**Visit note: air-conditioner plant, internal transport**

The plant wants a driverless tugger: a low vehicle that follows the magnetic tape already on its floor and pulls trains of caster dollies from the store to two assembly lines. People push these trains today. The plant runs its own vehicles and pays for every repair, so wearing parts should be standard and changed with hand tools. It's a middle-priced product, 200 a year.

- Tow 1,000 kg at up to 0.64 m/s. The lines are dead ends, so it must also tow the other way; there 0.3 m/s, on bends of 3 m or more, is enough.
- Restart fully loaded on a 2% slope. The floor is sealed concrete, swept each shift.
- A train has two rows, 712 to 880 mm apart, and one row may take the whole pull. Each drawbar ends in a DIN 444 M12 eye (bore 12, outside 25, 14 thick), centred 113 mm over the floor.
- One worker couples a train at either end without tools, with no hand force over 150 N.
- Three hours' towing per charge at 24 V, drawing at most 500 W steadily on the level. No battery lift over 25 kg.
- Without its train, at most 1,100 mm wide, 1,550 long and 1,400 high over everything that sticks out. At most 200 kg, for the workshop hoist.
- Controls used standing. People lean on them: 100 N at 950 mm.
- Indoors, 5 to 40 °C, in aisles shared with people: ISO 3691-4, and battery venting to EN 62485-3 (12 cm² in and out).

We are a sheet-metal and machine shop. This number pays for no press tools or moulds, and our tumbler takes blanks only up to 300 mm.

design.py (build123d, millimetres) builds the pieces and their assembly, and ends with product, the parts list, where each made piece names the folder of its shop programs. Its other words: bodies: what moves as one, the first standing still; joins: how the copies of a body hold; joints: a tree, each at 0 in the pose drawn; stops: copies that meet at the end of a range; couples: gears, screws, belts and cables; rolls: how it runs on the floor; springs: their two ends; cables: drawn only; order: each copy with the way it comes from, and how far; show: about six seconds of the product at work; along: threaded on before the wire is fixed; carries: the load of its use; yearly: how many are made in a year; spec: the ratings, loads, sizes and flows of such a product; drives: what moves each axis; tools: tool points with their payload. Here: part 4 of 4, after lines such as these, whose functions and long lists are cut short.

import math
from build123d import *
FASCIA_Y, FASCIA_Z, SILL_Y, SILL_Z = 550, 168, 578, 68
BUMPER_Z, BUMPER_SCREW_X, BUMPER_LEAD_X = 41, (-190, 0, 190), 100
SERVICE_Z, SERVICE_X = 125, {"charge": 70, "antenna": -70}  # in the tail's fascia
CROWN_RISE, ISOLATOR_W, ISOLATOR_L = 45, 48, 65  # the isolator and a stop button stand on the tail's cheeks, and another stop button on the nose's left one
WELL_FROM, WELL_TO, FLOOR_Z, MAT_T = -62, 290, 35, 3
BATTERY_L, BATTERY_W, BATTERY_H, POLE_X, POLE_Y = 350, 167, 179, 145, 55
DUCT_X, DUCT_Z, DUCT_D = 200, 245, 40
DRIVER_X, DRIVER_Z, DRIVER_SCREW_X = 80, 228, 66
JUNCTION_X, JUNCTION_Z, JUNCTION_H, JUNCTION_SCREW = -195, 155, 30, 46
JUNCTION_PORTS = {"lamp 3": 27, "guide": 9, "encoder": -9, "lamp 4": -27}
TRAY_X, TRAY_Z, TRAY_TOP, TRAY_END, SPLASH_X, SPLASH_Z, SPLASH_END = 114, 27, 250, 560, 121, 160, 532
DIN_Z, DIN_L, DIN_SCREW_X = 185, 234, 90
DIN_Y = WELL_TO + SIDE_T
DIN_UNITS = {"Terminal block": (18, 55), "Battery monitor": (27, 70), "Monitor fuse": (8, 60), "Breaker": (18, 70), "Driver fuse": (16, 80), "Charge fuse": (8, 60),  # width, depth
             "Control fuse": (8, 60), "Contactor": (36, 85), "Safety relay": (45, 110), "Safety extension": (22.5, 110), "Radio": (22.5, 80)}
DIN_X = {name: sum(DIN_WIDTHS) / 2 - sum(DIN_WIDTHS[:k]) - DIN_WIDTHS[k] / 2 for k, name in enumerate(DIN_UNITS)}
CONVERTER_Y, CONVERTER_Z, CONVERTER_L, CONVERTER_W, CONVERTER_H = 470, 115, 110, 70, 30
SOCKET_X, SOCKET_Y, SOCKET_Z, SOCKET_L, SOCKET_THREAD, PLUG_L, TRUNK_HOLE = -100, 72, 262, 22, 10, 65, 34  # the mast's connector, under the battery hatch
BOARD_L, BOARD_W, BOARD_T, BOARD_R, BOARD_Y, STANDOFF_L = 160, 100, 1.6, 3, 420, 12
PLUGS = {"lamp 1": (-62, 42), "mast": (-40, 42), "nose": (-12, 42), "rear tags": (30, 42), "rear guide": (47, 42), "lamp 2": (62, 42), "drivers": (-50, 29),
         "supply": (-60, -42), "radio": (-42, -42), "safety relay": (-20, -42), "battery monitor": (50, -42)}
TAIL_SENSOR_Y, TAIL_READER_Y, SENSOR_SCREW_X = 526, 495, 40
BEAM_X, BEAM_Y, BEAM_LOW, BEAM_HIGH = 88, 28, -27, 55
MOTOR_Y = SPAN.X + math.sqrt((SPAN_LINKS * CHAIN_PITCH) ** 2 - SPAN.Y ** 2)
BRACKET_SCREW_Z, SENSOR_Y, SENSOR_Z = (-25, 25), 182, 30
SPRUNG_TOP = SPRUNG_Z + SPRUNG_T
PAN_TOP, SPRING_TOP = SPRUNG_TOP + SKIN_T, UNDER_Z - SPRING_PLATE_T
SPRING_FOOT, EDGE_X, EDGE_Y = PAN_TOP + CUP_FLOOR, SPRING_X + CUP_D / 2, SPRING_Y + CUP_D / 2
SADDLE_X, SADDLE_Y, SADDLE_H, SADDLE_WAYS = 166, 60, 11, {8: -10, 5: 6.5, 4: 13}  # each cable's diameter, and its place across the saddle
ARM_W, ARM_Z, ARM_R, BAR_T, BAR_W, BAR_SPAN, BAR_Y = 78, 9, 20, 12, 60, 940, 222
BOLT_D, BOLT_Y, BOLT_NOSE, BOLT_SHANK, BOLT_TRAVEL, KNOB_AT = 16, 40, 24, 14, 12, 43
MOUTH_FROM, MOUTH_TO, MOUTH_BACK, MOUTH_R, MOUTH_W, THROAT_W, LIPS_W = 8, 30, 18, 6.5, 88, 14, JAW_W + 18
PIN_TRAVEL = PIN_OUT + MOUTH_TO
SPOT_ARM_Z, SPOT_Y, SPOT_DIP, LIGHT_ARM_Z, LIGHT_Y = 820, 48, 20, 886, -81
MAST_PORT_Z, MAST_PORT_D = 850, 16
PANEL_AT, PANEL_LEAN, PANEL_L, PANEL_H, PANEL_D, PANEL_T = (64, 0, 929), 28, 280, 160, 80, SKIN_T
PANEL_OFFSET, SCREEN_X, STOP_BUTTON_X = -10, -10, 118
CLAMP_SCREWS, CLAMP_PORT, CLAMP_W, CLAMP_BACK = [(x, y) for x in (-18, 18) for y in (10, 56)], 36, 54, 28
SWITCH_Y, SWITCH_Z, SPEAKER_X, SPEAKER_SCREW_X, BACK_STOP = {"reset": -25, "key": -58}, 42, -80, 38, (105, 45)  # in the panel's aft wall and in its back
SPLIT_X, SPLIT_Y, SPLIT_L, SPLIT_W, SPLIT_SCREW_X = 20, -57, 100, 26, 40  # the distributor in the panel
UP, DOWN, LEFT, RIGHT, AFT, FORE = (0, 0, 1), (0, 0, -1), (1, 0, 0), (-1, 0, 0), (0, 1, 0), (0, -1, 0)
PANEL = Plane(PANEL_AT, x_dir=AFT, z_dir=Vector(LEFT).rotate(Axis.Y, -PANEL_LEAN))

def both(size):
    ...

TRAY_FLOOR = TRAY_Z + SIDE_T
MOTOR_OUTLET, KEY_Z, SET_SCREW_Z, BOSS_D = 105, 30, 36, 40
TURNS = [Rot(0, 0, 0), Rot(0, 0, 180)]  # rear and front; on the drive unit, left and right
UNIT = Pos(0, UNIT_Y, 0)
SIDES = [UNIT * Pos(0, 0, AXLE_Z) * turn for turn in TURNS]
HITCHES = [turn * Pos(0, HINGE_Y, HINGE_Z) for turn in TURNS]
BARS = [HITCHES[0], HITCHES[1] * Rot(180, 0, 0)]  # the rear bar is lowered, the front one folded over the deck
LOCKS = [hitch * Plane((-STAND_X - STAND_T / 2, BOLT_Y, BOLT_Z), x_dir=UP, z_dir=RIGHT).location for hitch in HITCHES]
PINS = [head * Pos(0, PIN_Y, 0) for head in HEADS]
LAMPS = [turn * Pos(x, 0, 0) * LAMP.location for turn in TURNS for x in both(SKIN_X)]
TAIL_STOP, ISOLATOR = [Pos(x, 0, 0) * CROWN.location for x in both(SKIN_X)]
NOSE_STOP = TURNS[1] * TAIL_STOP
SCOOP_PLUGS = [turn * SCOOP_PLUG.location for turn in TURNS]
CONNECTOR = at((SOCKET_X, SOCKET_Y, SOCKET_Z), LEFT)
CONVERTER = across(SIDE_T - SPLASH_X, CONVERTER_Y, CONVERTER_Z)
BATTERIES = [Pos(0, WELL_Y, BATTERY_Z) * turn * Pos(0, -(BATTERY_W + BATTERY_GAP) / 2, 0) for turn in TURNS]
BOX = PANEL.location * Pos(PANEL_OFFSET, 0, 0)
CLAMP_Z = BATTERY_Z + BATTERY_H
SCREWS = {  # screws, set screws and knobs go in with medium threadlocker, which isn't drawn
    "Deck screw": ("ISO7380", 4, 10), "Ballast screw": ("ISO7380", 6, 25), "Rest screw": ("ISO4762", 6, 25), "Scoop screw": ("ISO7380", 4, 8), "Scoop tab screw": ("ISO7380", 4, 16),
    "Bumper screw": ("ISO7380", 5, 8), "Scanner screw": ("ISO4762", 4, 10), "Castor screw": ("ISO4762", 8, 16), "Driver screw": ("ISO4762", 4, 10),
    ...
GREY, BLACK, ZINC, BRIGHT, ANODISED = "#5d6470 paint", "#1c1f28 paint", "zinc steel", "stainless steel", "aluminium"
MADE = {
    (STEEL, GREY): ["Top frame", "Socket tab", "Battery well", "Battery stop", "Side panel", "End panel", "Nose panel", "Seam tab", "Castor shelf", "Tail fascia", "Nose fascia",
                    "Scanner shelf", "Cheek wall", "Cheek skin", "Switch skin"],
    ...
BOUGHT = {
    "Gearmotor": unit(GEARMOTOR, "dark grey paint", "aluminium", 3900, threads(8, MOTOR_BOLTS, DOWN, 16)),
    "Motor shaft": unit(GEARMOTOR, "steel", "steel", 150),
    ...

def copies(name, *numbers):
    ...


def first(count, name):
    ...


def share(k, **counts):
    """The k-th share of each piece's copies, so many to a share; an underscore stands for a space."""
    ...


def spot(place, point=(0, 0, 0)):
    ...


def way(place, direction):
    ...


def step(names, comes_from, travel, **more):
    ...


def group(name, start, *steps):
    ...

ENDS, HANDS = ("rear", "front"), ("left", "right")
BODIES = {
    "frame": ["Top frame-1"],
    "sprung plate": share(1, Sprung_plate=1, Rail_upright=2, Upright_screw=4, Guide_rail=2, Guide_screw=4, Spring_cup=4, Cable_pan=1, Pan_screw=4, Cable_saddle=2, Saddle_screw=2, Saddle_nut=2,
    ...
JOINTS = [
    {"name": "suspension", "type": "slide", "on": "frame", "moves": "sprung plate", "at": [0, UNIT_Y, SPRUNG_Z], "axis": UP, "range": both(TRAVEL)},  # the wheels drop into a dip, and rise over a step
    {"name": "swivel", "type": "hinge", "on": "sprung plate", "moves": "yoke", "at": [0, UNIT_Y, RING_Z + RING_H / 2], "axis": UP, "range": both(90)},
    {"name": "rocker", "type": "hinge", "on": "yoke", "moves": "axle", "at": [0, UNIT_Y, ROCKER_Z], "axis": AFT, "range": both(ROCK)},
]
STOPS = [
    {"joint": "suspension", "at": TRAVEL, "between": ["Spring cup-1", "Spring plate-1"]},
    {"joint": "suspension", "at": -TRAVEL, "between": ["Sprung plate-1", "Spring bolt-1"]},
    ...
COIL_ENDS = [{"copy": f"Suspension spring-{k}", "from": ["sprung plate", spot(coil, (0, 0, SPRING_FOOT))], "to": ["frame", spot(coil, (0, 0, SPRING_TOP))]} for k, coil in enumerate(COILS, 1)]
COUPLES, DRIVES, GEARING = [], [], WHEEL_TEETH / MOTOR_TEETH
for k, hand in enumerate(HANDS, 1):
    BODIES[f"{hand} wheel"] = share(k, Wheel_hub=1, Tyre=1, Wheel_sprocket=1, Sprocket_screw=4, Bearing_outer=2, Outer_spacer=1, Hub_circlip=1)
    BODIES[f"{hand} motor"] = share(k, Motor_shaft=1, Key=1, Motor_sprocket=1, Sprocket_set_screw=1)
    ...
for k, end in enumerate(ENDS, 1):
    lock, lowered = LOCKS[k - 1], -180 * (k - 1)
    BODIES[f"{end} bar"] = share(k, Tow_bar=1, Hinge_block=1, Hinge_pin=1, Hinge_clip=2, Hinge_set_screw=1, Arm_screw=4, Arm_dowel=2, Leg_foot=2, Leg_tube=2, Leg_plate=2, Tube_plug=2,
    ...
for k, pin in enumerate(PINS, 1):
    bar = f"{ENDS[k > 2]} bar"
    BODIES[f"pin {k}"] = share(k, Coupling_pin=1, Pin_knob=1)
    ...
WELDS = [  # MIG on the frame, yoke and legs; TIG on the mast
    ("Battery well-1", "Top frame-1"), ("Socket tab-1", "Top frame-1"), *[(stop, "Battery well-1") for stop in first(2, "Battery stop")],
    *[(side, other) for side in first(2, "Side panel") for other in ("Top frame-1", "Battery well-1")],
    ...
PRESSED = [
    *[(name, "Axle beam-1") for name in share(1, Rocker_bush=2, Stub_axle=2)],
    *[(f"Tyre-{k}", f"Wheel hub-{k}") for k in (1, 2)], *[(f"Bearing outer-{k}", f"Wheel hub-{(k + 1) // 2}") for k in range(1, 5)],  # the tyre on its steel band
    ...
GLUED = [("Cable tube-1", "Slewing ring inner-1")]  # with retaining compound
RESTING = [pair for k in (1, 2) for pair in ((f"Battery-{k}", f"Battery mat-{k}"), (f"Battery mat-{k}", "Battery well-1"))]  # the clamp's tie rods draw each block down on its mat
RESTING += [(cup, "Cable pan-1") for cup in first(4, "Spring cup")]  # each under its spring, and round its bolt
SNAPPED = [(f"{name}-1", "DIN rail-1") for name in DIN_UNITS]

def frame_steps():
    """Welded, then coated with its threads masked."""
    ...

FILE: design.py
def fitting_steps():
    steps = [step(copies("Grommet", 1, 2), FORE, 20), step(copies("Grommet", 3, 4), AFT, 20), {"put": ["Trunk bush-1"], "path": [[0, 0, -30], [0, 120, 0], [0, 0, 80]]},
             {"put": ["Mast connector-1"], "path": [[40, 0, 0], [0, 0, 60]]}, {"put": ["Panel nut-4"], "path": [[-35, 0, 0], [0, 0, 60]]}]
    for k, turn in enumerate(TURNS, 1):
        out, inward = way(turn, AFT), way(turn, FORE)
        steps += [step(share(k, Bumper_rail=1, Bumper_edge=1), out, 30), step(share(k, Bumper_screw=3), inward, 20),
                  {"put": share(k, Scanner=1, Scanner_guard=1), "path": [way(turn, (0, -90, 0)), [0, 0, -150]]}, step(share(k, Scanner_screw=2), DOWN, 20),
                  step(share(k, Green_lamp=2), way(LAMPS[2 * k - 1], UP), 50), {"put": share(k, Lamp_nut=2), "path": [way(LAMPS[2 * k - 1], (0, 0, -45)), way(turn, (0, -140, 0)), [0, 0, -220]]}]
    return steps + [
        step(share(1, Charge_socket=1, Antenna=1), AFT, 60), step(first(2, "Panel nut"), FORE, 55), step("Stop button-1", way(TAIL_STOP, UP), 55),
        step("Stop button-4", way(NOSE_STOP, UP), 55), {"put": ["Panel nut-11"], "path": [way(NOSE_STOP, (0, 0, -45)), [0, 170, 0], [0, 0, -280]]},
        *[{"put": [name], "path": [way(ISOLATOR, (0, 0, -back)), [0, -170, 0], [0, 0, -280]]} for name, back in (("Panel nut-3", 45), ("Isolator-1", 5))], step("Isolator knob-1", way(ISOLATOR, UP), 25),
        *[{"put": names, "path": [[0, -50, 0], [0, 0, -260]]} for names in (share(1, Motor_driver=2, Junction_box=1), share(1, Driver_screw=4, Junction_screw=2))],
        group("tray", "Tray-1", step(first(4, "Standoff"), DOWN, 20), step(first(2, "Rail nut"), FORE, 10), step("Control board-1", UP, 20), step(first(4, "Board screw"), UP, 15),
              step(["Guide sensor-1", "Tag reader-2"], UP, 20), step(first(4, "Sensor screw"), DOWN, 20),
              step("DIN rail-1", AFT, 20), step(first(2, "Rail screw"), AFT, 15), *[step(f"{name}-1", AFT, 20) for name in DIN_UNITS],
              step("Converter-1", UP, 90), step(first(4, "Converter screw"), RIGHT, 15)),
        {"put": ["@tray"], "path": [[0, 13, 0], [0, 0, -250]]}, step(copies("Tray nut", 2, 4), AFT, 330), {"put": copies("Tray nut", 1, 3), "path": [[0, 100, 0], [0, 0, 130], [0, 230, 0]]},
        step(share(1, Castor_fork=1, Castor_wheel=1), DOWN, 160), step(share(2, Castor_fork=1, Castor_wheel=1), DOWN, 160),
        step(first(8, "Castor washer"), DOWN, 10), step(first(8, "Castor screw"), DOWN, 30),
    ]


def drive_steps():
    steps = [step("Rocker bush-1", AFT, 30), step("Rocker bush-2", FORE, 30),
             group("yoke", "Yoke bridge-1", step(first(2, "Yoke lug"), DOWN, 20)), step("@yoke", UP, 60), step("Rocker pin-1", AFT, 100),
             step(first(2, "Rocker clip"), DOWN, 25), step("Rocker stop-1", AFT, 35), step("Rocker stop-2", FORE, 35)]
    for k, side in enumerate(SIDES, 1):
        out, inward = way(side, LEFT), way(side, RIGHT)
        steps += [step(f"Stub axle-{k}", out, 50), group(f"jack {k}", f"Jack screw-{k}", step(f"Jack nut-{k}", way(side, FORE), 25)), step(f"@jack {k}", way(side, AFT), 20),
                  group(f"motor {k}", f"Drive plate-{k}", step(share(k, Gearmotor=1, Motor_shaft=1), inward, 50), step(share(k, Motor_washer=4), out, 10), step(share(k, Motor_screw=4), out, 30)),
                  step(f"@motor {k}", out, 200), step(share(k, Beam_screw=4), out, 30),
                  step(f"Key-{k}", way(side, AFT), 15), step(f"Motor sprocket-{k}", out, 30), step(f"Sprocket set screw-{k}", way(side, AFT), 15),
                  group(f"wheel {k}", f"Wheel hub-{k}", step(f"Tyre-{k}", out, 60), step(f"Wheel sprocket-{k}", inward, 15), step(share(k, Sprocket_screw=4), inward, 25),
                        step(share(2 * k - 1, Bearing_inner=1, Bearing_outer=1), out, 50), step(share(k, Inner_spacer=1, Outer_spacer=1), out, 35),
                        step(share(2 * k, Bearing_inner=1, Bearing_outer=1), out, 25), step(f"Hub circlip-{k}", out, 10)),
                  step(f"@wheel {k}", out, 80), step(f"Axle washer-{k}", out, 10), step(f"Axle screw-{k}", out, 25),
                  {"put": [f"Chain-{k}"], "in_place": "wound"}]  # closed by its connecting link and jacked tight; a straight key reaches the motor's screws past chain and tyre
        for n, half, side_up in ((2 * k - 1, "Upper", UP), (2 * k, "Lower", DOWN)):
            steps += [step(f"{half} guard-{k}", side_up, 60), step(share(n, Guard_screw=2), side_up, 15)]
    for k, side in enumerate(SIDES, 1):
        steps += [step(f"Sensor bracket-{k}", way(side, AFT), 20), step(share(k, Bracket_screw=4), way(side, AFT), 20)]
    rails, carriages = [], []
    for k in (1, 2):
        rails += [group(f"rail {k}", f"Rail upright-{k}", step(f"Guide rail-{k}", AFT, 15), step(share(k, Guide_screw=2), AFT, 40)), step(f"@rail {k}", UP, 50), step(share(k, Upright_screw=2), DOWN, 30)]
        carriages += [group(f"carriage {k}", f"Carriage hanger-{k}", step(f"Guide carriage-{k}", FORE, 15), step(share(k, Carriage_screw=4), AFT, 55)),
                      step(f"@carriage {k}", DOWN, 15), step(share(k, Hanger_screw=4), UP, 30)]
    return [group("drive unit", "Axle beam-1", *steps,
                  step(["Guide sensor-2", "Tag reader-1"], UP, 90), step(copies("Sensor screw", 5, 6, 7, 8), DOWN, 20),
                  step(share(1, Slewing_ring_inner=1, Slewing_ring_outer=1), UP, 20), step(first(4, "Inner ring screw"), UP, 30), step("Cable tube-1", UP, 40),
                  group("suspension", "Sprung plate-1", step(first(2, "Buffer"), DOWN, 15), step(first(2, "Stop post"), DOWN, 40), step(first(2, "Buffer screw"), UP, 25),
                        group("pan", "Cable pan-1", step(first(2, "Saddle nut"), DOWN, 10)), step("@pan", UP, 20), step(first(4, "Pan screw"), UP, 15), *rails,
                        step(first(4, "Spring cup"), UP, 20), step(first(4, "Suspension spring"), UP, 70), group("carriages", "Spring plate-1", *carriages), step("@carriages", UP, 110),
                        step(first(4, "Spring bolt"), DOWN, 110)),  # these draw the springs down by their last 8.5
                  step("@suspension", UP, 80), step(first(6, "Outer ring screw"), UP, 30),
                  step(share(1, Swivel_encoder=1, Encoder_rotor=1), UP, 90), step(first(2, "Encoder screw"), UP, 20), step("Encoder set screw-1", AFT, 12),
                  step(first(2, "Cable saddle"), UP, 40), step(first(2, "Saddle screw"), UP, 25)),
            step("@drive unit", DOWN, 280), step(first(4, "Unit screw"), UP, 30)]


def closing_steps():
    slide = BATTERY_W - 10
    steps = [*[{"put": [f"{name}-{k}"], "path": [[0, y, 5], [0, 0, 260]]} for name in ("Battery mat", "Battery") for k, y in ((1, slide), (2, -0.5))],
             step("Battery clamp-1", UP, 80), step(first(2, "Tie rod"), UP, 270), step(first(2, "Tie nut"), UP, 80)]
    for k, turn in enumerate(TURNS, 1):
        out = way(SCOOP_PLUGS[k - 1], UP)
        steps += [group(f"scoop {k}", f"Scoop-{k}", step(share(k, Scoop_nut=2), DOWN, 5), step(f"Scoop plug-{k}", out, 25), step(f"Panel nut-{8 + k}", way(SCOOP_PLUGS[k - 1], DOWN), 20)),
                  step(f"@scoop {k}", way(turn, AFT), 170), step(share(k, Scoop_screw=2), way(turn, AFT), 15)]
    return steps


def deck_steps():
    return [*[{"put": [name], "path": [[0, 0, 20], [0, y, 0]]} for name, y in (("Front deck-1", -150), ("Battery hatch-1", 150))], step("Rear deck-1", UP, 20),
            step(share(1, Deck_screw=16, Scoop_tab_screw=4), UP, 25),
            step("Ballast plate-1", UP, 20), step("Ballast plate-2", UP, 20), step(first(4, "Ballast screw"), UP, 35),
            step(first(4, "Rest block"), UP, 20), step(first(4, "Rest washer"), UP, 20), step(first(4, "Rest screw"), UP, 45)]


def hitch_steps(k):
    """The ledge's dowel holes space the cheeks, so the base is screwed on after it, and the ledge's own screws follow."""
    hitch, bar, lock = HITCHES[k - 1], BARS[k - 1], LOCKS[k - 1]
    out, up, legs, cheeks = way(lock, UP), way(bar, UP), [], []
    for n, inside in ((2 * k - 1, LEFT), (2 * k, RIGHT)):
        cheeks += [group(f"cheek {n}", f"Hitch cheek-{n}", step(f"Hinge bush-{n}", way(hitch, inside), 20), step(f"Ledge dowel-{n}", way(hitch, AFT), 20)), step(f"@cheek {n}", way(hitch, FORE), 20)]
        legs += [group(f"coupling {n}", f"Coupling head-{n}", step(f"Coupling pin-{n}", up, 125), step(f"Pin spring-{n}", up, 90), step(f"Coupling cap-{n}", up, 25),
                       step(share(n, Cap_screw=2), up, 20), step(f"Pin knob-{n}", up, 20)),
                 group(f"leg {n}", f"Leg tube-{n}", step(f"Leg foot-{n}", up, 15), step(f"Leg plate-{n}", way(bar, AFT), 15), step(f"Tube plug-{n}", way(bar, DOWN), 20),
                       step(f"@coupling {n}", way(bar, AFT), 20), step(share(n, Head_screw=4), way(bar, FORE), 25)),
                 step(f"@leg {n}", way(bar, DOWN), 20), step(f"Leg clamp-{n}", up, 10), step(share(n, Leg_screw=2), up, 35)]
    return [
        group(f"tow bar {k}", f"Tow bar-{k}", *legs, group(f"block {k}", f"Hinge block-{k}", step(share(k, Arm_dowel=2), up, 20)),
              step(f"@block {k}", way(bar, DOWN), 20), step(share(k, Arm_screw=4), up, 30)),
        group(f"hitch {k}", f"Hitch ledge-{k}", *cheeks, step(f"Hitch base-{k}", DOWN, 20), step(share(k, Cheek_screw=4), DOWN, 30),
              step(share(k, Ledge_screw=2), way(hitch, AFT), 45), step(f"Pad shim-{k}", UP, 15), step(f"Stop pad-{k}", UP, 15),
              step(f"Pad screw-{k}", UP, 40), step(f"@tow bar {k}", UP, 80), step(f"Hinge pin-{k}", way(hitch, LEFT), 125), step(share(k, Hinge_clip=2), way(bar, DOWN), 20), step(f"Hinge set screw-{k}", way(bar, DOWN), 15)),
        step(f"@hitch {k}", UP, 40), step(share(k, Hitch_screw=4), UP, 30),
        step(f"Lock bolt-{k}", out, 35), step(f"Lock spring-{k}", out, 55), step(f"Lock housing-{k}", out, 60), step(share(k, Lock_screw=2), out, 80), step(f"Lock knob-{k}", UP, 25),
    ]


def mast_steps():
    """The mast is built and wired on the bench. Its plug goes down through the top frame into the empty battery well, and onto its socket by the open hatch."""
    out = way(BOX, UP)
    mast = group(
        "mast", "Mast tube-1", group("foot", "Mast flange-1", step("Mast sleeve-1", UP, 15)), step("@foot", DOWN, 60), step("Spot arm-1", UP, 170), step("Light arm-1", UP, 100),
        step(first(2, "Sleeve screw"), FORE, 15),
        step("Port grommet-1", AFT, 15), step("Port grommet-2", FORE, 15), step(share(1, Spotlight=1, Spot_lens=1), DOWN, 20), step(share(2, Spotlight=1, Spot_lens=1), DOWN, 20), step(first(2, "Spot bolt"), UP, 20),
        step(share(1, Light_stem=1, Green_tier=1, Amber_tier=1, Red_tier=1, Light_cap=1), UP, 25), step("Light nut-1", DOWN, 20),
        group("back", "Panel back-1", step(copies("Back nut", 1, 2), way(BOX, AFT), 10), step(copies("Back nut", 3, 4), way(BOX, FORE), 10),
              step("Panel grommet-1", out, 15), step("Speaker-1", out, 20), step(first(2, "Speaker screw"), way(BOX, DOWN), 15),
              step("Distributor-1", out, 20), step(first(2, "Distributor screw"), way(BOX, DOWN), 15), step("Stop button-3", way(BOX, DOWN), 55), step("Panel nut-5", out, 50)),
        step("Mast clamp-1", UP, 65), step(first(2, "Clamp set screw"), RIGHT, 15), step("@back", out, 20), step(first(4, "Clamp screw"), out, 20),
        group("panel", "Panel box-1", step(share(1, Touch_screen=1, Screen_glass=1), out, 40), step(first(4, "Screen screw"), way(BOX, DOWN), 15),
              step("Stop button-2", out, 55), step("Panel nut-6", way(BOX, DOWN), 50),
              step(share(1, Reset_button=1, Key_switch=1), way(BOX, LEFT), 55), step(copies("Panel nut", 7, 8), way(BOX, RIGHT), 45)),
        step("@panel", out, 30), step(copies("Panel screw", 1, 2), way(BOX, FORE), 15), step(copies("Panel screw", 3, 4), way(BOX, AFT), 15),
    )
    return [mast, step("@mast", UP, 65), {"put": copies("Mast screw", 1, 4), "path": [[0, 0, 25], [250, 0, 0]]}, {"put": copies("Mast screw", 2, 3), "path": [[0, 0, 25], [-250, 0, 0]]},
            {"put": ["Mast plug-1"], "path": [[15, 0, 0], [0, 0, 60], [-250, 0, 0]]}]


# ---- Cables
# Rails:
#   Traction, 24 V from two 65 Ah blocks, 32 A: breaker, isolator at "run", contactor (6 mm2), then a 15 A fuse and 2 x 2.5 mm2 to each driver (10 A rated, 13 A at most).
#     The minus returns through the battery monitor's shunt.
#   Charge, 25 A: isolator at "charge", 35 A fuse behind the breaker, 4 mm2 to the socket. At "run" and "off" the socket is dead, and at "charge" everything else is but the monitor.
#   Monitor, 24 V 20 mA: its own 1 A fuse between breaker and isolator, so it counts the charge that goes in too, and outlives its own cut-off. For storage the breaker is opened.
#   Control, 24 V 4 A from the converter, taken ahead of the contactor through a 5 A fuse and the monitor's cut-off, which opens at 21 V:
#     safety relay and extension with scanners, contactor coil and brakes (1.4 A), and the control board, whose 3 A fuse covers the sensors and lamps.
#   Logic, 5 V 0.5 A from the regulator on the control board: its processor and the swivel encoder.
# Each motor has one cable with three phases, the Hall sensors and the brake, and is unplugged at its driver; the board gives the drivers speed, direction and enable.
# Guide sensors, tag readers, battery monitor, touch screen and radio talk to the board by RS-485; at 30% of charge it calls for the charger.
# The board switches the lamps, spotlights, stack light and speaker. The drive unit's sensors unplug at the junction box.
# Each device of the mast unplugs at the distributor in the panel. One cable of 19 cores leads from there to the plug under the battery hatch:
#   supply and bus 4, lights and speaker 6, the two stop buttons in series 4, reset 1, and key 4.
# No stop passes through the board. The safety relay uses 19 of its 20 inputs: two each for the panel's stop buttons, the tail's, and either bumper;
#   reset, the key's "run" and "push", charge pilot and mirror contact; the board's GO and BACK, both switched to +24 V; and two Hall signals of each motor on the counters.
#   Its safe outputs are contactor, brakes and the two channels of safe torque off; three signal outputs report to the board.
#   The extension serves the nose's stop button with two inputs, and each scanner with three (its pair of outputs and its warning field) and two safe outputs that choose its field.
#   At a stop the relay opens the contactor, takes the drivers' safe-torque-off inputs low, and cuts the brakes' coils. These hang on its own safe output,
#   and only pass through the drivers' plugs, so a motor that is driven by the train can't hold them off. Board and radio stay on.
#   After a scanner's stop it closes again by itself, 2 s after the field is clear. After a stop button or bumper it waits for the reset button on the mast's panel.
#   It sets the trailing scanner to the short field, which ends before the legs and dollies, by a complementary pair of wires,
#   and stops the vehicle if the motors' Hall signals show it moving that way. It stays open while the charge socket's pilot contact senses a plug.
# With the panel's key switch at "push" the safety relay keeps contactor and torque off, and releases the brakes by their own output, so that the vehicle rolls by hand.
#   A further contact of the key then bridges the monitor's cut-off, so that the converter feeds the brakes after the cut-off too; its two cores join the mast's cable at the relay.
# The rear bulkhead's grommets are stopped with putty round the cables. A cable of several cores is drawn as one; its plugs and the ties on the frame are left out
def cable(d, colour, *corners):
    """A cable laid through corners (x, y, z), bent to a little over three diameters or to a corner's fourth number. A body's name among them holds for what follows."""
    body, path = "frame", []
    for corner in corners:
        if isinstance(corner, str):
            body = corner
        else:
            x, y, z, radius, *_ = *corner, 3 * d + 2
            path.append((body, Vector(x, y, z), radius))
    ways = [(b[1] - a[1]).normalized() for a, b in zip(path, path[1:])]
    through = [(*path[0][:2], ways[0])]
    for (body, point, radius), before, after in zip(path[1:], ways, ways[1:]):
        reach = radius * math.tan(math.radians(before.get_angle(after)) / 2)
        through += [(body, point - before * reach, before), (body, point + after * reach, after)] if reach > 1 else [(body, point, after)]
    through.append((*path[-1][:2], ways[-1]))
    return {"d": d, "finish": f"{colour} rubber", "through": [[body, list(point), list(direction)] for body, point, direction in through]}


def duct(side, dx, dz, y_from, y_to):
    """A straight run through the bulkheads' grommets: power on the left (1), signals on the right (-1)."""
    return [(side * DUCT_X + dx, y, DUCT_Z + dz) for y in (y_from, y_to)]


def module(name, dx, y, side, reach=18):
    """Into a DIN module's upper (1) or lower (-1) terminals."""
    return [(DIN_X[name] + dx, DIN_Y + y, DIN_Z + side * (45 + z)) for z in (reach, 0)]


def link(d, colour, side, reach, start, end):
    """From one DIN module's terminal (name, dx, y) to another's."""
    return cable(d, colour, *module(*start, side, reach)[::-1], *module(*end, side, reach))


def plug(name, height=90):
    """Down into a plug on the control board."""
    x, y = PLUGS[name]
    return [(x, BOARD_Y + y, z) for z in (height, TRAY_Z + STANDOFF_L + BOARD_T + 7)]


def signal(name, dx, y_from, y_to):
    """Back along the right side, round the DIN modules, and down to the board."""
    return [*duct(-1, dx, -4, y_from, y_to), (PLUGS[name][0], y_to, DUCT_Z - 4), *plug(name)]


def guarding(dx, y_from, y, name="Safety relay"):
    """Back along the right side to the safety relay or its extension."""
    return [*duct(-1, dx, 6, y_from, DIN_Y + y), *module(name, -8, y, 1, 24)]


def tail(name, dx, dz, behind, y_to):
    """Out of the back of the socket or the antenna on the tail."""
    return [(SERVICE_X[name] + dx, y, SERVICE_Z + dz) for y in (FASCIA_Y - behind, y_to)]


def from_cheek(place, dx, behind, y, terminal):
    """Out of a switch on the tail's cheek, forward over the castor's shelf, round the cheek's wall, and down to a lower terminal."""
    x, _, z = knee = spot(place, (dx, 0, -behind - 12))
    return [spot(place, (dx, 0, -behind)), knee, (x, y, z), (terminal[0][0], y, z), (terminal[0][0], y, terminal[0][2]), *terminal]


def converter(dx, dz, y_to):
    """Forward out of the converter's terminals."""
    x, y, z = spot(CONVERTER, (-CONVERTER_L / 2, dz, CONVERTER_H / 2 + dx))
    return [(x, y, z), (x, y_to, z)]


def junction(name, y_from):
    return [(JUNCTION_X, y, JUNCTION_Z + JUNCTION_PORTS[name]) for y in (y_from, WELL_FROM - JUNCTION_H - 6)]


def over_pan(d, side, x, y):
    """Down onto the pan between the front springs, round a loop at y, and back through the saddle."""
    lane, z = side * (SADDLE_X + SADDLE_WAYS[d]), PAN_TOP + d / 2
    return on_unit(TURNS[0], (x, -90, z), (x, y, z, 32), (lane, y, z, LOOP_R), (lane, SADDLE_Y, z), (lane, EDGE_Y + 12, z))


def up_mast(x, y, v, z):
    """Up the mast at x and y, through the panel's grommet v above its middle, and to the distributor at the height z."""
    port = PANEL.from_local_coords((y, CLAMP_PORT + v, 0))
    return [list(port + PANEL.z_dir * ((x - port.X) / PANEL.z_dir.X)), *to_distributor((y - PANEL_OFFSET, CLAMP_PORT + v, z))]


def to_distributor(*corners):
    x, _, z = corners[-1]
    return on_panel(*corners, (x, SPLIT_Y + SPLIT_W / 2, z))


def on_unit(turn, *corners):
    return [corner if isinstance(corner, str) else spot(UNIT * turn, corner) for corner in corners]


def on_panel(*corners):
    return [spot(BOX, corner) for corner in corners]


POLE_Z, POLES_Y = CLAMP_Z + 12, [spot(battery, (0, POLE_Y, 0))[1] for battery in BATTERIES]
STRIP_Y, STRIP_Z, SIGNAL_Z = WELL_FROM - 42, DRIVER_Z + 12, DRIVER_Z - 17
SWIVEL_Z, ARCH_Y, ARCH_Z, LOOP_R, SOCKET_BACK = 140, -40, 252, 60, SOCKET_X - 28
POWER = [
    cable(7, "red", (-POLE_X, POLES_Y[0] + 10, POLE_Z), (-POLE_X, POLES_Y[1] - 10, POLE_Z)),
    cable(7, "red", (POLE_X + 10, POLES_Y[0], POLE_Z), *duct(1, 4, -7, POLES_Y[0], DIN_Y + 36), *module("Breaker", 0, 36, 1, 29)),
    cable(7, "black", (POLE_X + 10, POLES_Y[1], POLE_Z), *duct(1, -5, -7, POLES_Y[1], DIN_Y + 26), *module("Battery monitor", 4, 26, 1, 30)),
    link(6, "black", -1, 22, ("Battery monitor", -9, 8), ("Terminal block", 5, 26)),
    link(6, "black", -1, 36, ("Terminal block", -2, 11), ("Driver fuse", 0, 11)),
    link(6, "red", 1, 22, ("Contactor", -3, 16), ("Driver fuse", 0, 16)),
    cable(6, "red", *from_cheek(ISOLATOR, 12, ISOLATOR_L, 410, module("Breaker", 0, 44, -1, 22))),
    cable(6, "red", *from_cheek(ISOLATOR, -12, ISOLATOR_L, 426, module("Contactor", 9, 56, -1, 22))),
    cable(5, "red", *from_cheek(ISOLATOR, 0, ISOLATOR_L, 418, module("Charge fuse", 0, 36, -1, 30))),
    cable(5, "red", *tail("charge", -6, 3, 34, 495), (DIN_X["Charge fuse"], 450, DIN_Z + 63), *module("Charge fuse", 0, 36, 1)),
    cable(5, "black", *tail("charge", 4, 3, 34, 490), (100, 440, 92), *module("Terminal block", -5, 34, -1, 48)),
    cable(8, "black", *module("Driver fuse", 0, 46, 1, 28)[::-1], *duct(1, -8, 3, DIN_Y + 46, -132), (DRIVER_X + 40, -132, STRIP_Z), (DRIVER_X + 40, STRIP_Y, STRIP_Z)),
    cable(8, "black", *module("Driver fuse", 0, 56, 1, 28)[::-1], *duct(1, 1, 3, DIN_Y + 56, -146), (130, -146, 224), (-DRIVER_X - 40, -146, 224), (-DRIVER_X - 40, STRIP_Y, STRIP_Z)),
    # The swivel's three cables are tied on their motor or sensor and under a saddle. Between these they rise through the tube and lie loose in the pan,
    # so a quarter turn spreads over 0.7 m: 130 degrees a metre, in torsion cable that bears 180. Behind the saddles they only follow the suspension.
    *[cable(8, "black", *on_unit(turn, "axle", (BEAM_X - MOTOR_OUTLET, MOTOR_Y, 129), (-66, MOTOR_Y, 134), (-66, 0, SWIVEL_Z), "yoke", (-7, 0, SWIVEL_Z)),
            *on_unit(TURNS[0], "sprung plate", (side * 7, 0, ARCH_Z), (side * 7, ARCH_Y, ARCH_Z)), *over_pan(8, side, side * 16, -134),
            "frame", (side * (DRIVER_X - 35), -164, STRIP_Z + 2), (side * (DRIVER_X - 35), STRIP_Y, STRIP_Z)) for turn, side in zip(TURNS, both(1))],
]
CONTROL = [
    link(3, "red", -1, 13, ("Breaker", 0, 16), ("Monitor fuse", 0, 38)),
    link(3, "red", 1, 13, ("Monitor fuse", 0, 10), ("Battery monitor", 8, 10)),
    link(4, "red", -1, 18, ("Contactor", -11, 26), ("Control fuse", 0, 22)),
    link(4, "red", 1, 18, ("Control fuse", 0, 26), ("Battery monitor", -9, 26)),
    cable(4, "red", *converter(6, -28, DIN_Y + 46), *module("Battery monitor", 5, 46, -1, 62)),
    cable(4, "black", *converter(-6, -28, DIN_Y + 16), *module("Terminal block", 6.5, 16, -1, 62)),
    cable(4, "red", *converter(6, -6, DIN_Y + 70), *module("Safety relay", -16, 50, -1, 31)),
    link(4, "red", 1, 18, ("Safety relay", -8, 24), ("Safety extension", -4, 24)),
    link(4, "red", 1, 18, ("Control fuse", 0, 34), ("Safety relay", 12, 34)),
    link(4, "red", -1, 52, ("Safety relay", 0, 38), ("Battery monitor", 2, 38)),
    link(4, "grey", 1, 18, ("Safety relay", 8, 44), ("Contactor", 0, 44)),
    cable(4, "red", *converter(6, -17, 380), *plug("supply", 98)),
    cable(5, "grey", *module("Safety relay", 8, 16, -1, 22)[::-1], *plug("safety relay", 80)),
    cable(4, "grey", *module("Battery monitor", -7, 48, -1, 44)[::-1], *plug("battery monitor", 75)),
    cable(4, "grey", *module("Radio", 0, 30, -1, 40)[::-1], *plug("radio", 75)),
    cable(4, "black", *tail("antenna", 0, 0, 20, 510), (-76, 470, DIN_Z - 15), *[(DIN_X["Radio"], DIN_Y + DIN_UNITS["Radio"][1] + y, DIN_Z - 15) for y in (40, 0)]),
]
SAFETY = [
    cable(5, "yellow", *module("Safety relay", 12, 68, 1, 30)[::-1], *duct(1, 9, 3, DIN_Y + 68, -130)[:1], (DUCT_X + 9, -90, DUCT_Z + 3), (DUCT_X + 9, -130, 264), (DRIVER_X + 10, -130, 264),
          (DRIVER_X + 10, STRIP_Y, STRIP_Z)),  # safe torque off, Hall signals and brakes
    cable(5, "yellow", (DRIVER_X - 10, STRIP_Y, STRIP_Z), (DRIVER_X - 10, -135, 260), (10 - DRIVER_X, -135, 260), (10 - DRIVER_X, STRIP_Y, STRIP_Z)),
    cable(4, "yellow", *from_cheek(TAIL_STOP, 0, 44, 420, module("Safety relay", -17, 84, -1))),
    cable(4, "yellow", *[spot(NOSE_STOP, (0, 0, -back)) for back in (44, 56)], *duct(1, 0, 11, -440, DIN_Y + 76), *module("Safety extension", 5, 76, 1, 24)),
    cable(4, "yellow", *tail("charge", 0, -5, 34, 480), (30, 440, 104), *module("Safety relay", 16, 86, -1, 36)),
    cable(4, "yellow", (BUMPER_LEAD_X, SILL_Y, BUMPER_Z), (BUMPER_LEAD_X, 470, BUMPER_Z), (BUMPER_LEAD_X, 420, 80), (20, 400, 90), *module("Safety relay", 18, 70, -1, 46)),
    cable(5, "yellow", (-24, FASCIA_Y - 48, 120), (-24, 484, 120), (DIN_X["Safety extension"], 484, 120), *module("Safety extension", 0, 86, -1, 20)),
    cable(4, "yellow", (-BUMPER_LEAD_X, -SILL_Y, BUMPER_Z), (-BUMPER_LEAD_X, -530, BUMPER_Z), (-218, -505, BUMPER_Z), (-218, -505, 215), *guarding(-9, -460, 64)),
    cable(5, "yellow", (-35, -520, 130), (-175, -520, 130), (-175, -520, 215), *guarding(-1, -470, 56, "Safety extension")),
    cable(6, "yellow", *[(x, SOCKET_Y + 4.5, SOCKET_Z) for x in (SOCKET_BACK, 8 - DUCT_X)], *guarding(8, 200, 48)),
    cable(4, "yellow", *to_distributor((STOP_BUTTON_X - 9.5, 0, SWITCH_Z), (42, 0, SWITCH_Z))),
    cable(4, "yellow", *to_distributor(*[(x, BACK_STOP[1], 36) for x in (BACK_STOP[0] - 9.5, 30)])),
    cable(4, "yellow", *to_distributor(*[(x, SWITCH_Y["reset"], SWITCH_Z) for x in (PANEL_L / 2 - 44, 56)])),
    cable(4, "yellow", *on_panel(*[(x, SWITCH_Y["key"], SWITCH_Z) for x in (PANEL_L / 2 - 44, SPLIT_X + SPLIT_L / 2)])),
]
SIGNALS = [
    cable(6, "grey", (-DRIVER_X - 10, STRIP_Y + 2, SIGNAL_Z), (-DRIVER_X - 10, -128, SIGNAL_Z), *signal("drivers", 0, -128, 408)),
    cable(5, "grey", (10 - DRIVER_X, STRIP_Y + 2, SIGNAL_Z), (10 - DRIVER_X, -135, SIGNAL_Z - 6), (DRIVER_X, -135, SIGNAL_Z - 6), (DRIVER_X, STRIP_Y + 2, SIGNAL_Z)),
    cable(6, "grey", (JUNCTION_X - 12, WELL_FROM - 24, JUNCTION_Z + JUNCTION_SCREW - 7), *signal("nose", -8, WELL_FROM - 24, 418)),
    cable(4, "grey", *on_unit(TURNS[0], "axle", (45, SENSOR_Y, SENSOR_Z + 32), (45, SENSOR_Y, 135), (80, 120, 135), (80, -120, 135), (70, -SENSOR_Y, 135), (70, -SENSOR_Y, SENSOR_Z + 25))),
    cable(5, "grey", *on_unit(TURNS[0], "axle", (-56, -SENSOR_Y, SENSOR_Z + 25), (-56, -SENSOR_Y, 134), (-56, -9, SWIVEL_Z), "yoke", (0, -9, SWIVEL_Z)),
          *on_unit(TURNS[0], "sprung plate", (0, -9, ARCH_Z - 4), (0, ARCH_Y, ARCH_Z - 4)), *over_pan(5, -1, -6, -143), "frame", *junction("guide", -135)),
    cable(4, "grey", *on_unit(TURNS[0], "sprung plate", (3, -38, SPRUNG_TOP + 12), (3, -58, SPRUNG_TOP + 12)), *over_pan(4, -1, 3, -149), "frame", *junction("encoder", -150)),
    cable(4, "grey", spot(LAMPS[2], (0, 0, -40)), spot(LAMPS[2], (0, 0, -70)), (210, -450, 186), (210, -125, 182), *junction("lamp 3", -125)),
    cable(4, "grey", spot(LAMPS[3], (0, 0, -40)), spot(LAMPS[3], (0, 0, -70)), (-210, -450, 186), (-210, -200, 182), *junction("lamp 4", -130)),
    cable(4, "grey", (68, TAIL_SENSOR_Y - 12, TRAY_FLOOR + 14), (68, 490, TRAY_FLOOR + 14), (68, 490, 80), *plug("rear guide", 80)),
    cable(4, "grey", (45, TAIL_READER_Y, TRAY_FLOOR + 32), (45, TAIL_READER_Y, 90), *plug("rear tags")),
    *[cable(4, "grey", spot(lamp, (0, 0, -40)), spot(lamp, (0, 0, -47)), *[(spot(lamp)[0], y, 182) for y in (515, 430)], (PLUGS[f"lamp {k}"][0], 430, 182), *plug(f"lamp {k}"))
      for k, lamp in enumerate(LAMPS[:2], 1)],
    cable(7, "grey", *[(x, SOCKET_Y - 4.5, SOCKET_Z) for x in (SOCKET_BACK, -DUCT_X + 2)], *signal("mast", 9, 110, 398)),
    cable(11, "black", spot(CONNECTOR, (0, 0, PLUG_L)), (70, SOCKET_Y, SOCKET_Z), (70, 0, 242), (-4, 0, 240), *up_mast(-8, 0, 3, 38)),  # its loop lets the plug be lifted out of the hatch
    cable(5, "grey", *to_distributor((-10, 0, PANEL_D - 28), (-10, 0, 26))),
    cable(4, "grey", *to_distributor((SPEAKER_X + 20, 0, 26), (-22, 0, 26))),
    cable(4, "black", (0, LIGHT_Y, LIGHT_ARM_Z - 12), (0, LIGHT_Y, MAST_PORT_Z + 2), (0, -5, MAST_PORT_Z + 2), *up_mast(4, -4.6, -5.2, 18)),
    *[cable(4, "black", (0, end * 80, SPOT_ARM_Z - 3.4), (0, end * 80, MAST_PORT_Z - 2), (0, y, MAST_PORT_Z - 2), *up_mast(4, y, v, 18)) for end, y, v in ((-1, 0, -6.8), (1, 4.6, -5.2))],
]
CABLES = POWER + CONTROL + SAFETY + SIGNALS

product = {
    "name": "Two-way tugger AGV",
    "yearly": 200,
    "pieces": {
        **{name: {"folder": name.lower().replace(" ", "_"), "material": material, "finish": finish} for (material, finish), names in MADE.items() for name in names},
        **{name: {"bought": f"{standard} M{d}x{length}", "finish": "blackened steel" if name in ("Head screw", "Arm screw", "Panel screw", "Sleeve screw") else ZINC} for name, (standard, d, length) in SCREWS.items()},
        **BOUGHT,
    },
    "bodies": BODIES,
    "joins": [[*pair, how] for how, pairs in (("weld", WELDS), ("press", PRESSED), ("snap", SNAPPED), ("glue", GLUED), ("rests", RESTING)) for pair in pairs],
    "joints": JOINTS,
    "stops": STOPS,
    "couples": COUPLES,
    "springs": COIL_ENDS,
    "drives": DRIVES,
    "rolls": {"along": FORE, "wheels": [[f"{hand} wheel", f"Tyre-{k}"] for k, hand in enumerate(HANDS, 1)] + [[f"{hand} load wheel", f"Castor wheel-{k}"] for k, hand in enumerate(HANDS, 1)]},
    "tools": [{"on": f"Coupling head-{k}", "at": spot(PINS[k - 1], (0, 0, MOUTH_FROM)), "payload_kg": 2} for k in (1, 2)],  # the 1,000 kg ride on their own wheels: a coupling bears only a drawbar's weight, and the pull under "carries"
    "carries": [{"on": [f"Coupling head-{k}"], "newtons": 250, "way": AFT} for k in (1, 2)],  # the drives' rated pull
    "cables": CABLES,
    "order": frame_steps() + fitting_steps() + drive_steps() + mast_steps() + closing_steps() + deck_steps() + hitch_steps(1) + hitch_steps(2),
    "show": [
        {"move": {"coupling 1": PIN_TRAVEL, "coupling 2": PIN_TRAVEL}, "seconds": 0.4},
        {"move": {"coupling 1": 0, "coupling 2": 0}, "seconds": 0.3},
        {"light": True, "seconds": 0.2},
        {"move": {"roll": 700}, "seconds": 1.4},
        {"move": {"swivel": 60}, "seconds": 0.5},
        {"move": {"swivel": -60}, "seconds": 0.7},
        {"move": {"swivel": 0, "rear lock": BOLT_TRAVEL, "front lock": BOLT_TRAVEL}, "seconds": 0.5},
        {"move": {"rear fold": 180, "front fold": -180}, "seconds": 1.4},
        {"move": {"rear lock": 0, "front lock": 0}, "seconds": 0.3},
        {"move": {"roll": 0}, "seconds": 1.4},
    ],
    "spec": {"size": [BAR_SPAN, None, 1268], "grams": 180000, "volts": 24, "watts": 500,
             "loads": [{"on": "Coupling head-1", "newtons": 500, "way": AFT, "at": spot(PINS[0], (0, 0, (MOUTH_FROM + MOUTH_TO) / 2))}]},  # one row takes the whole pull
}
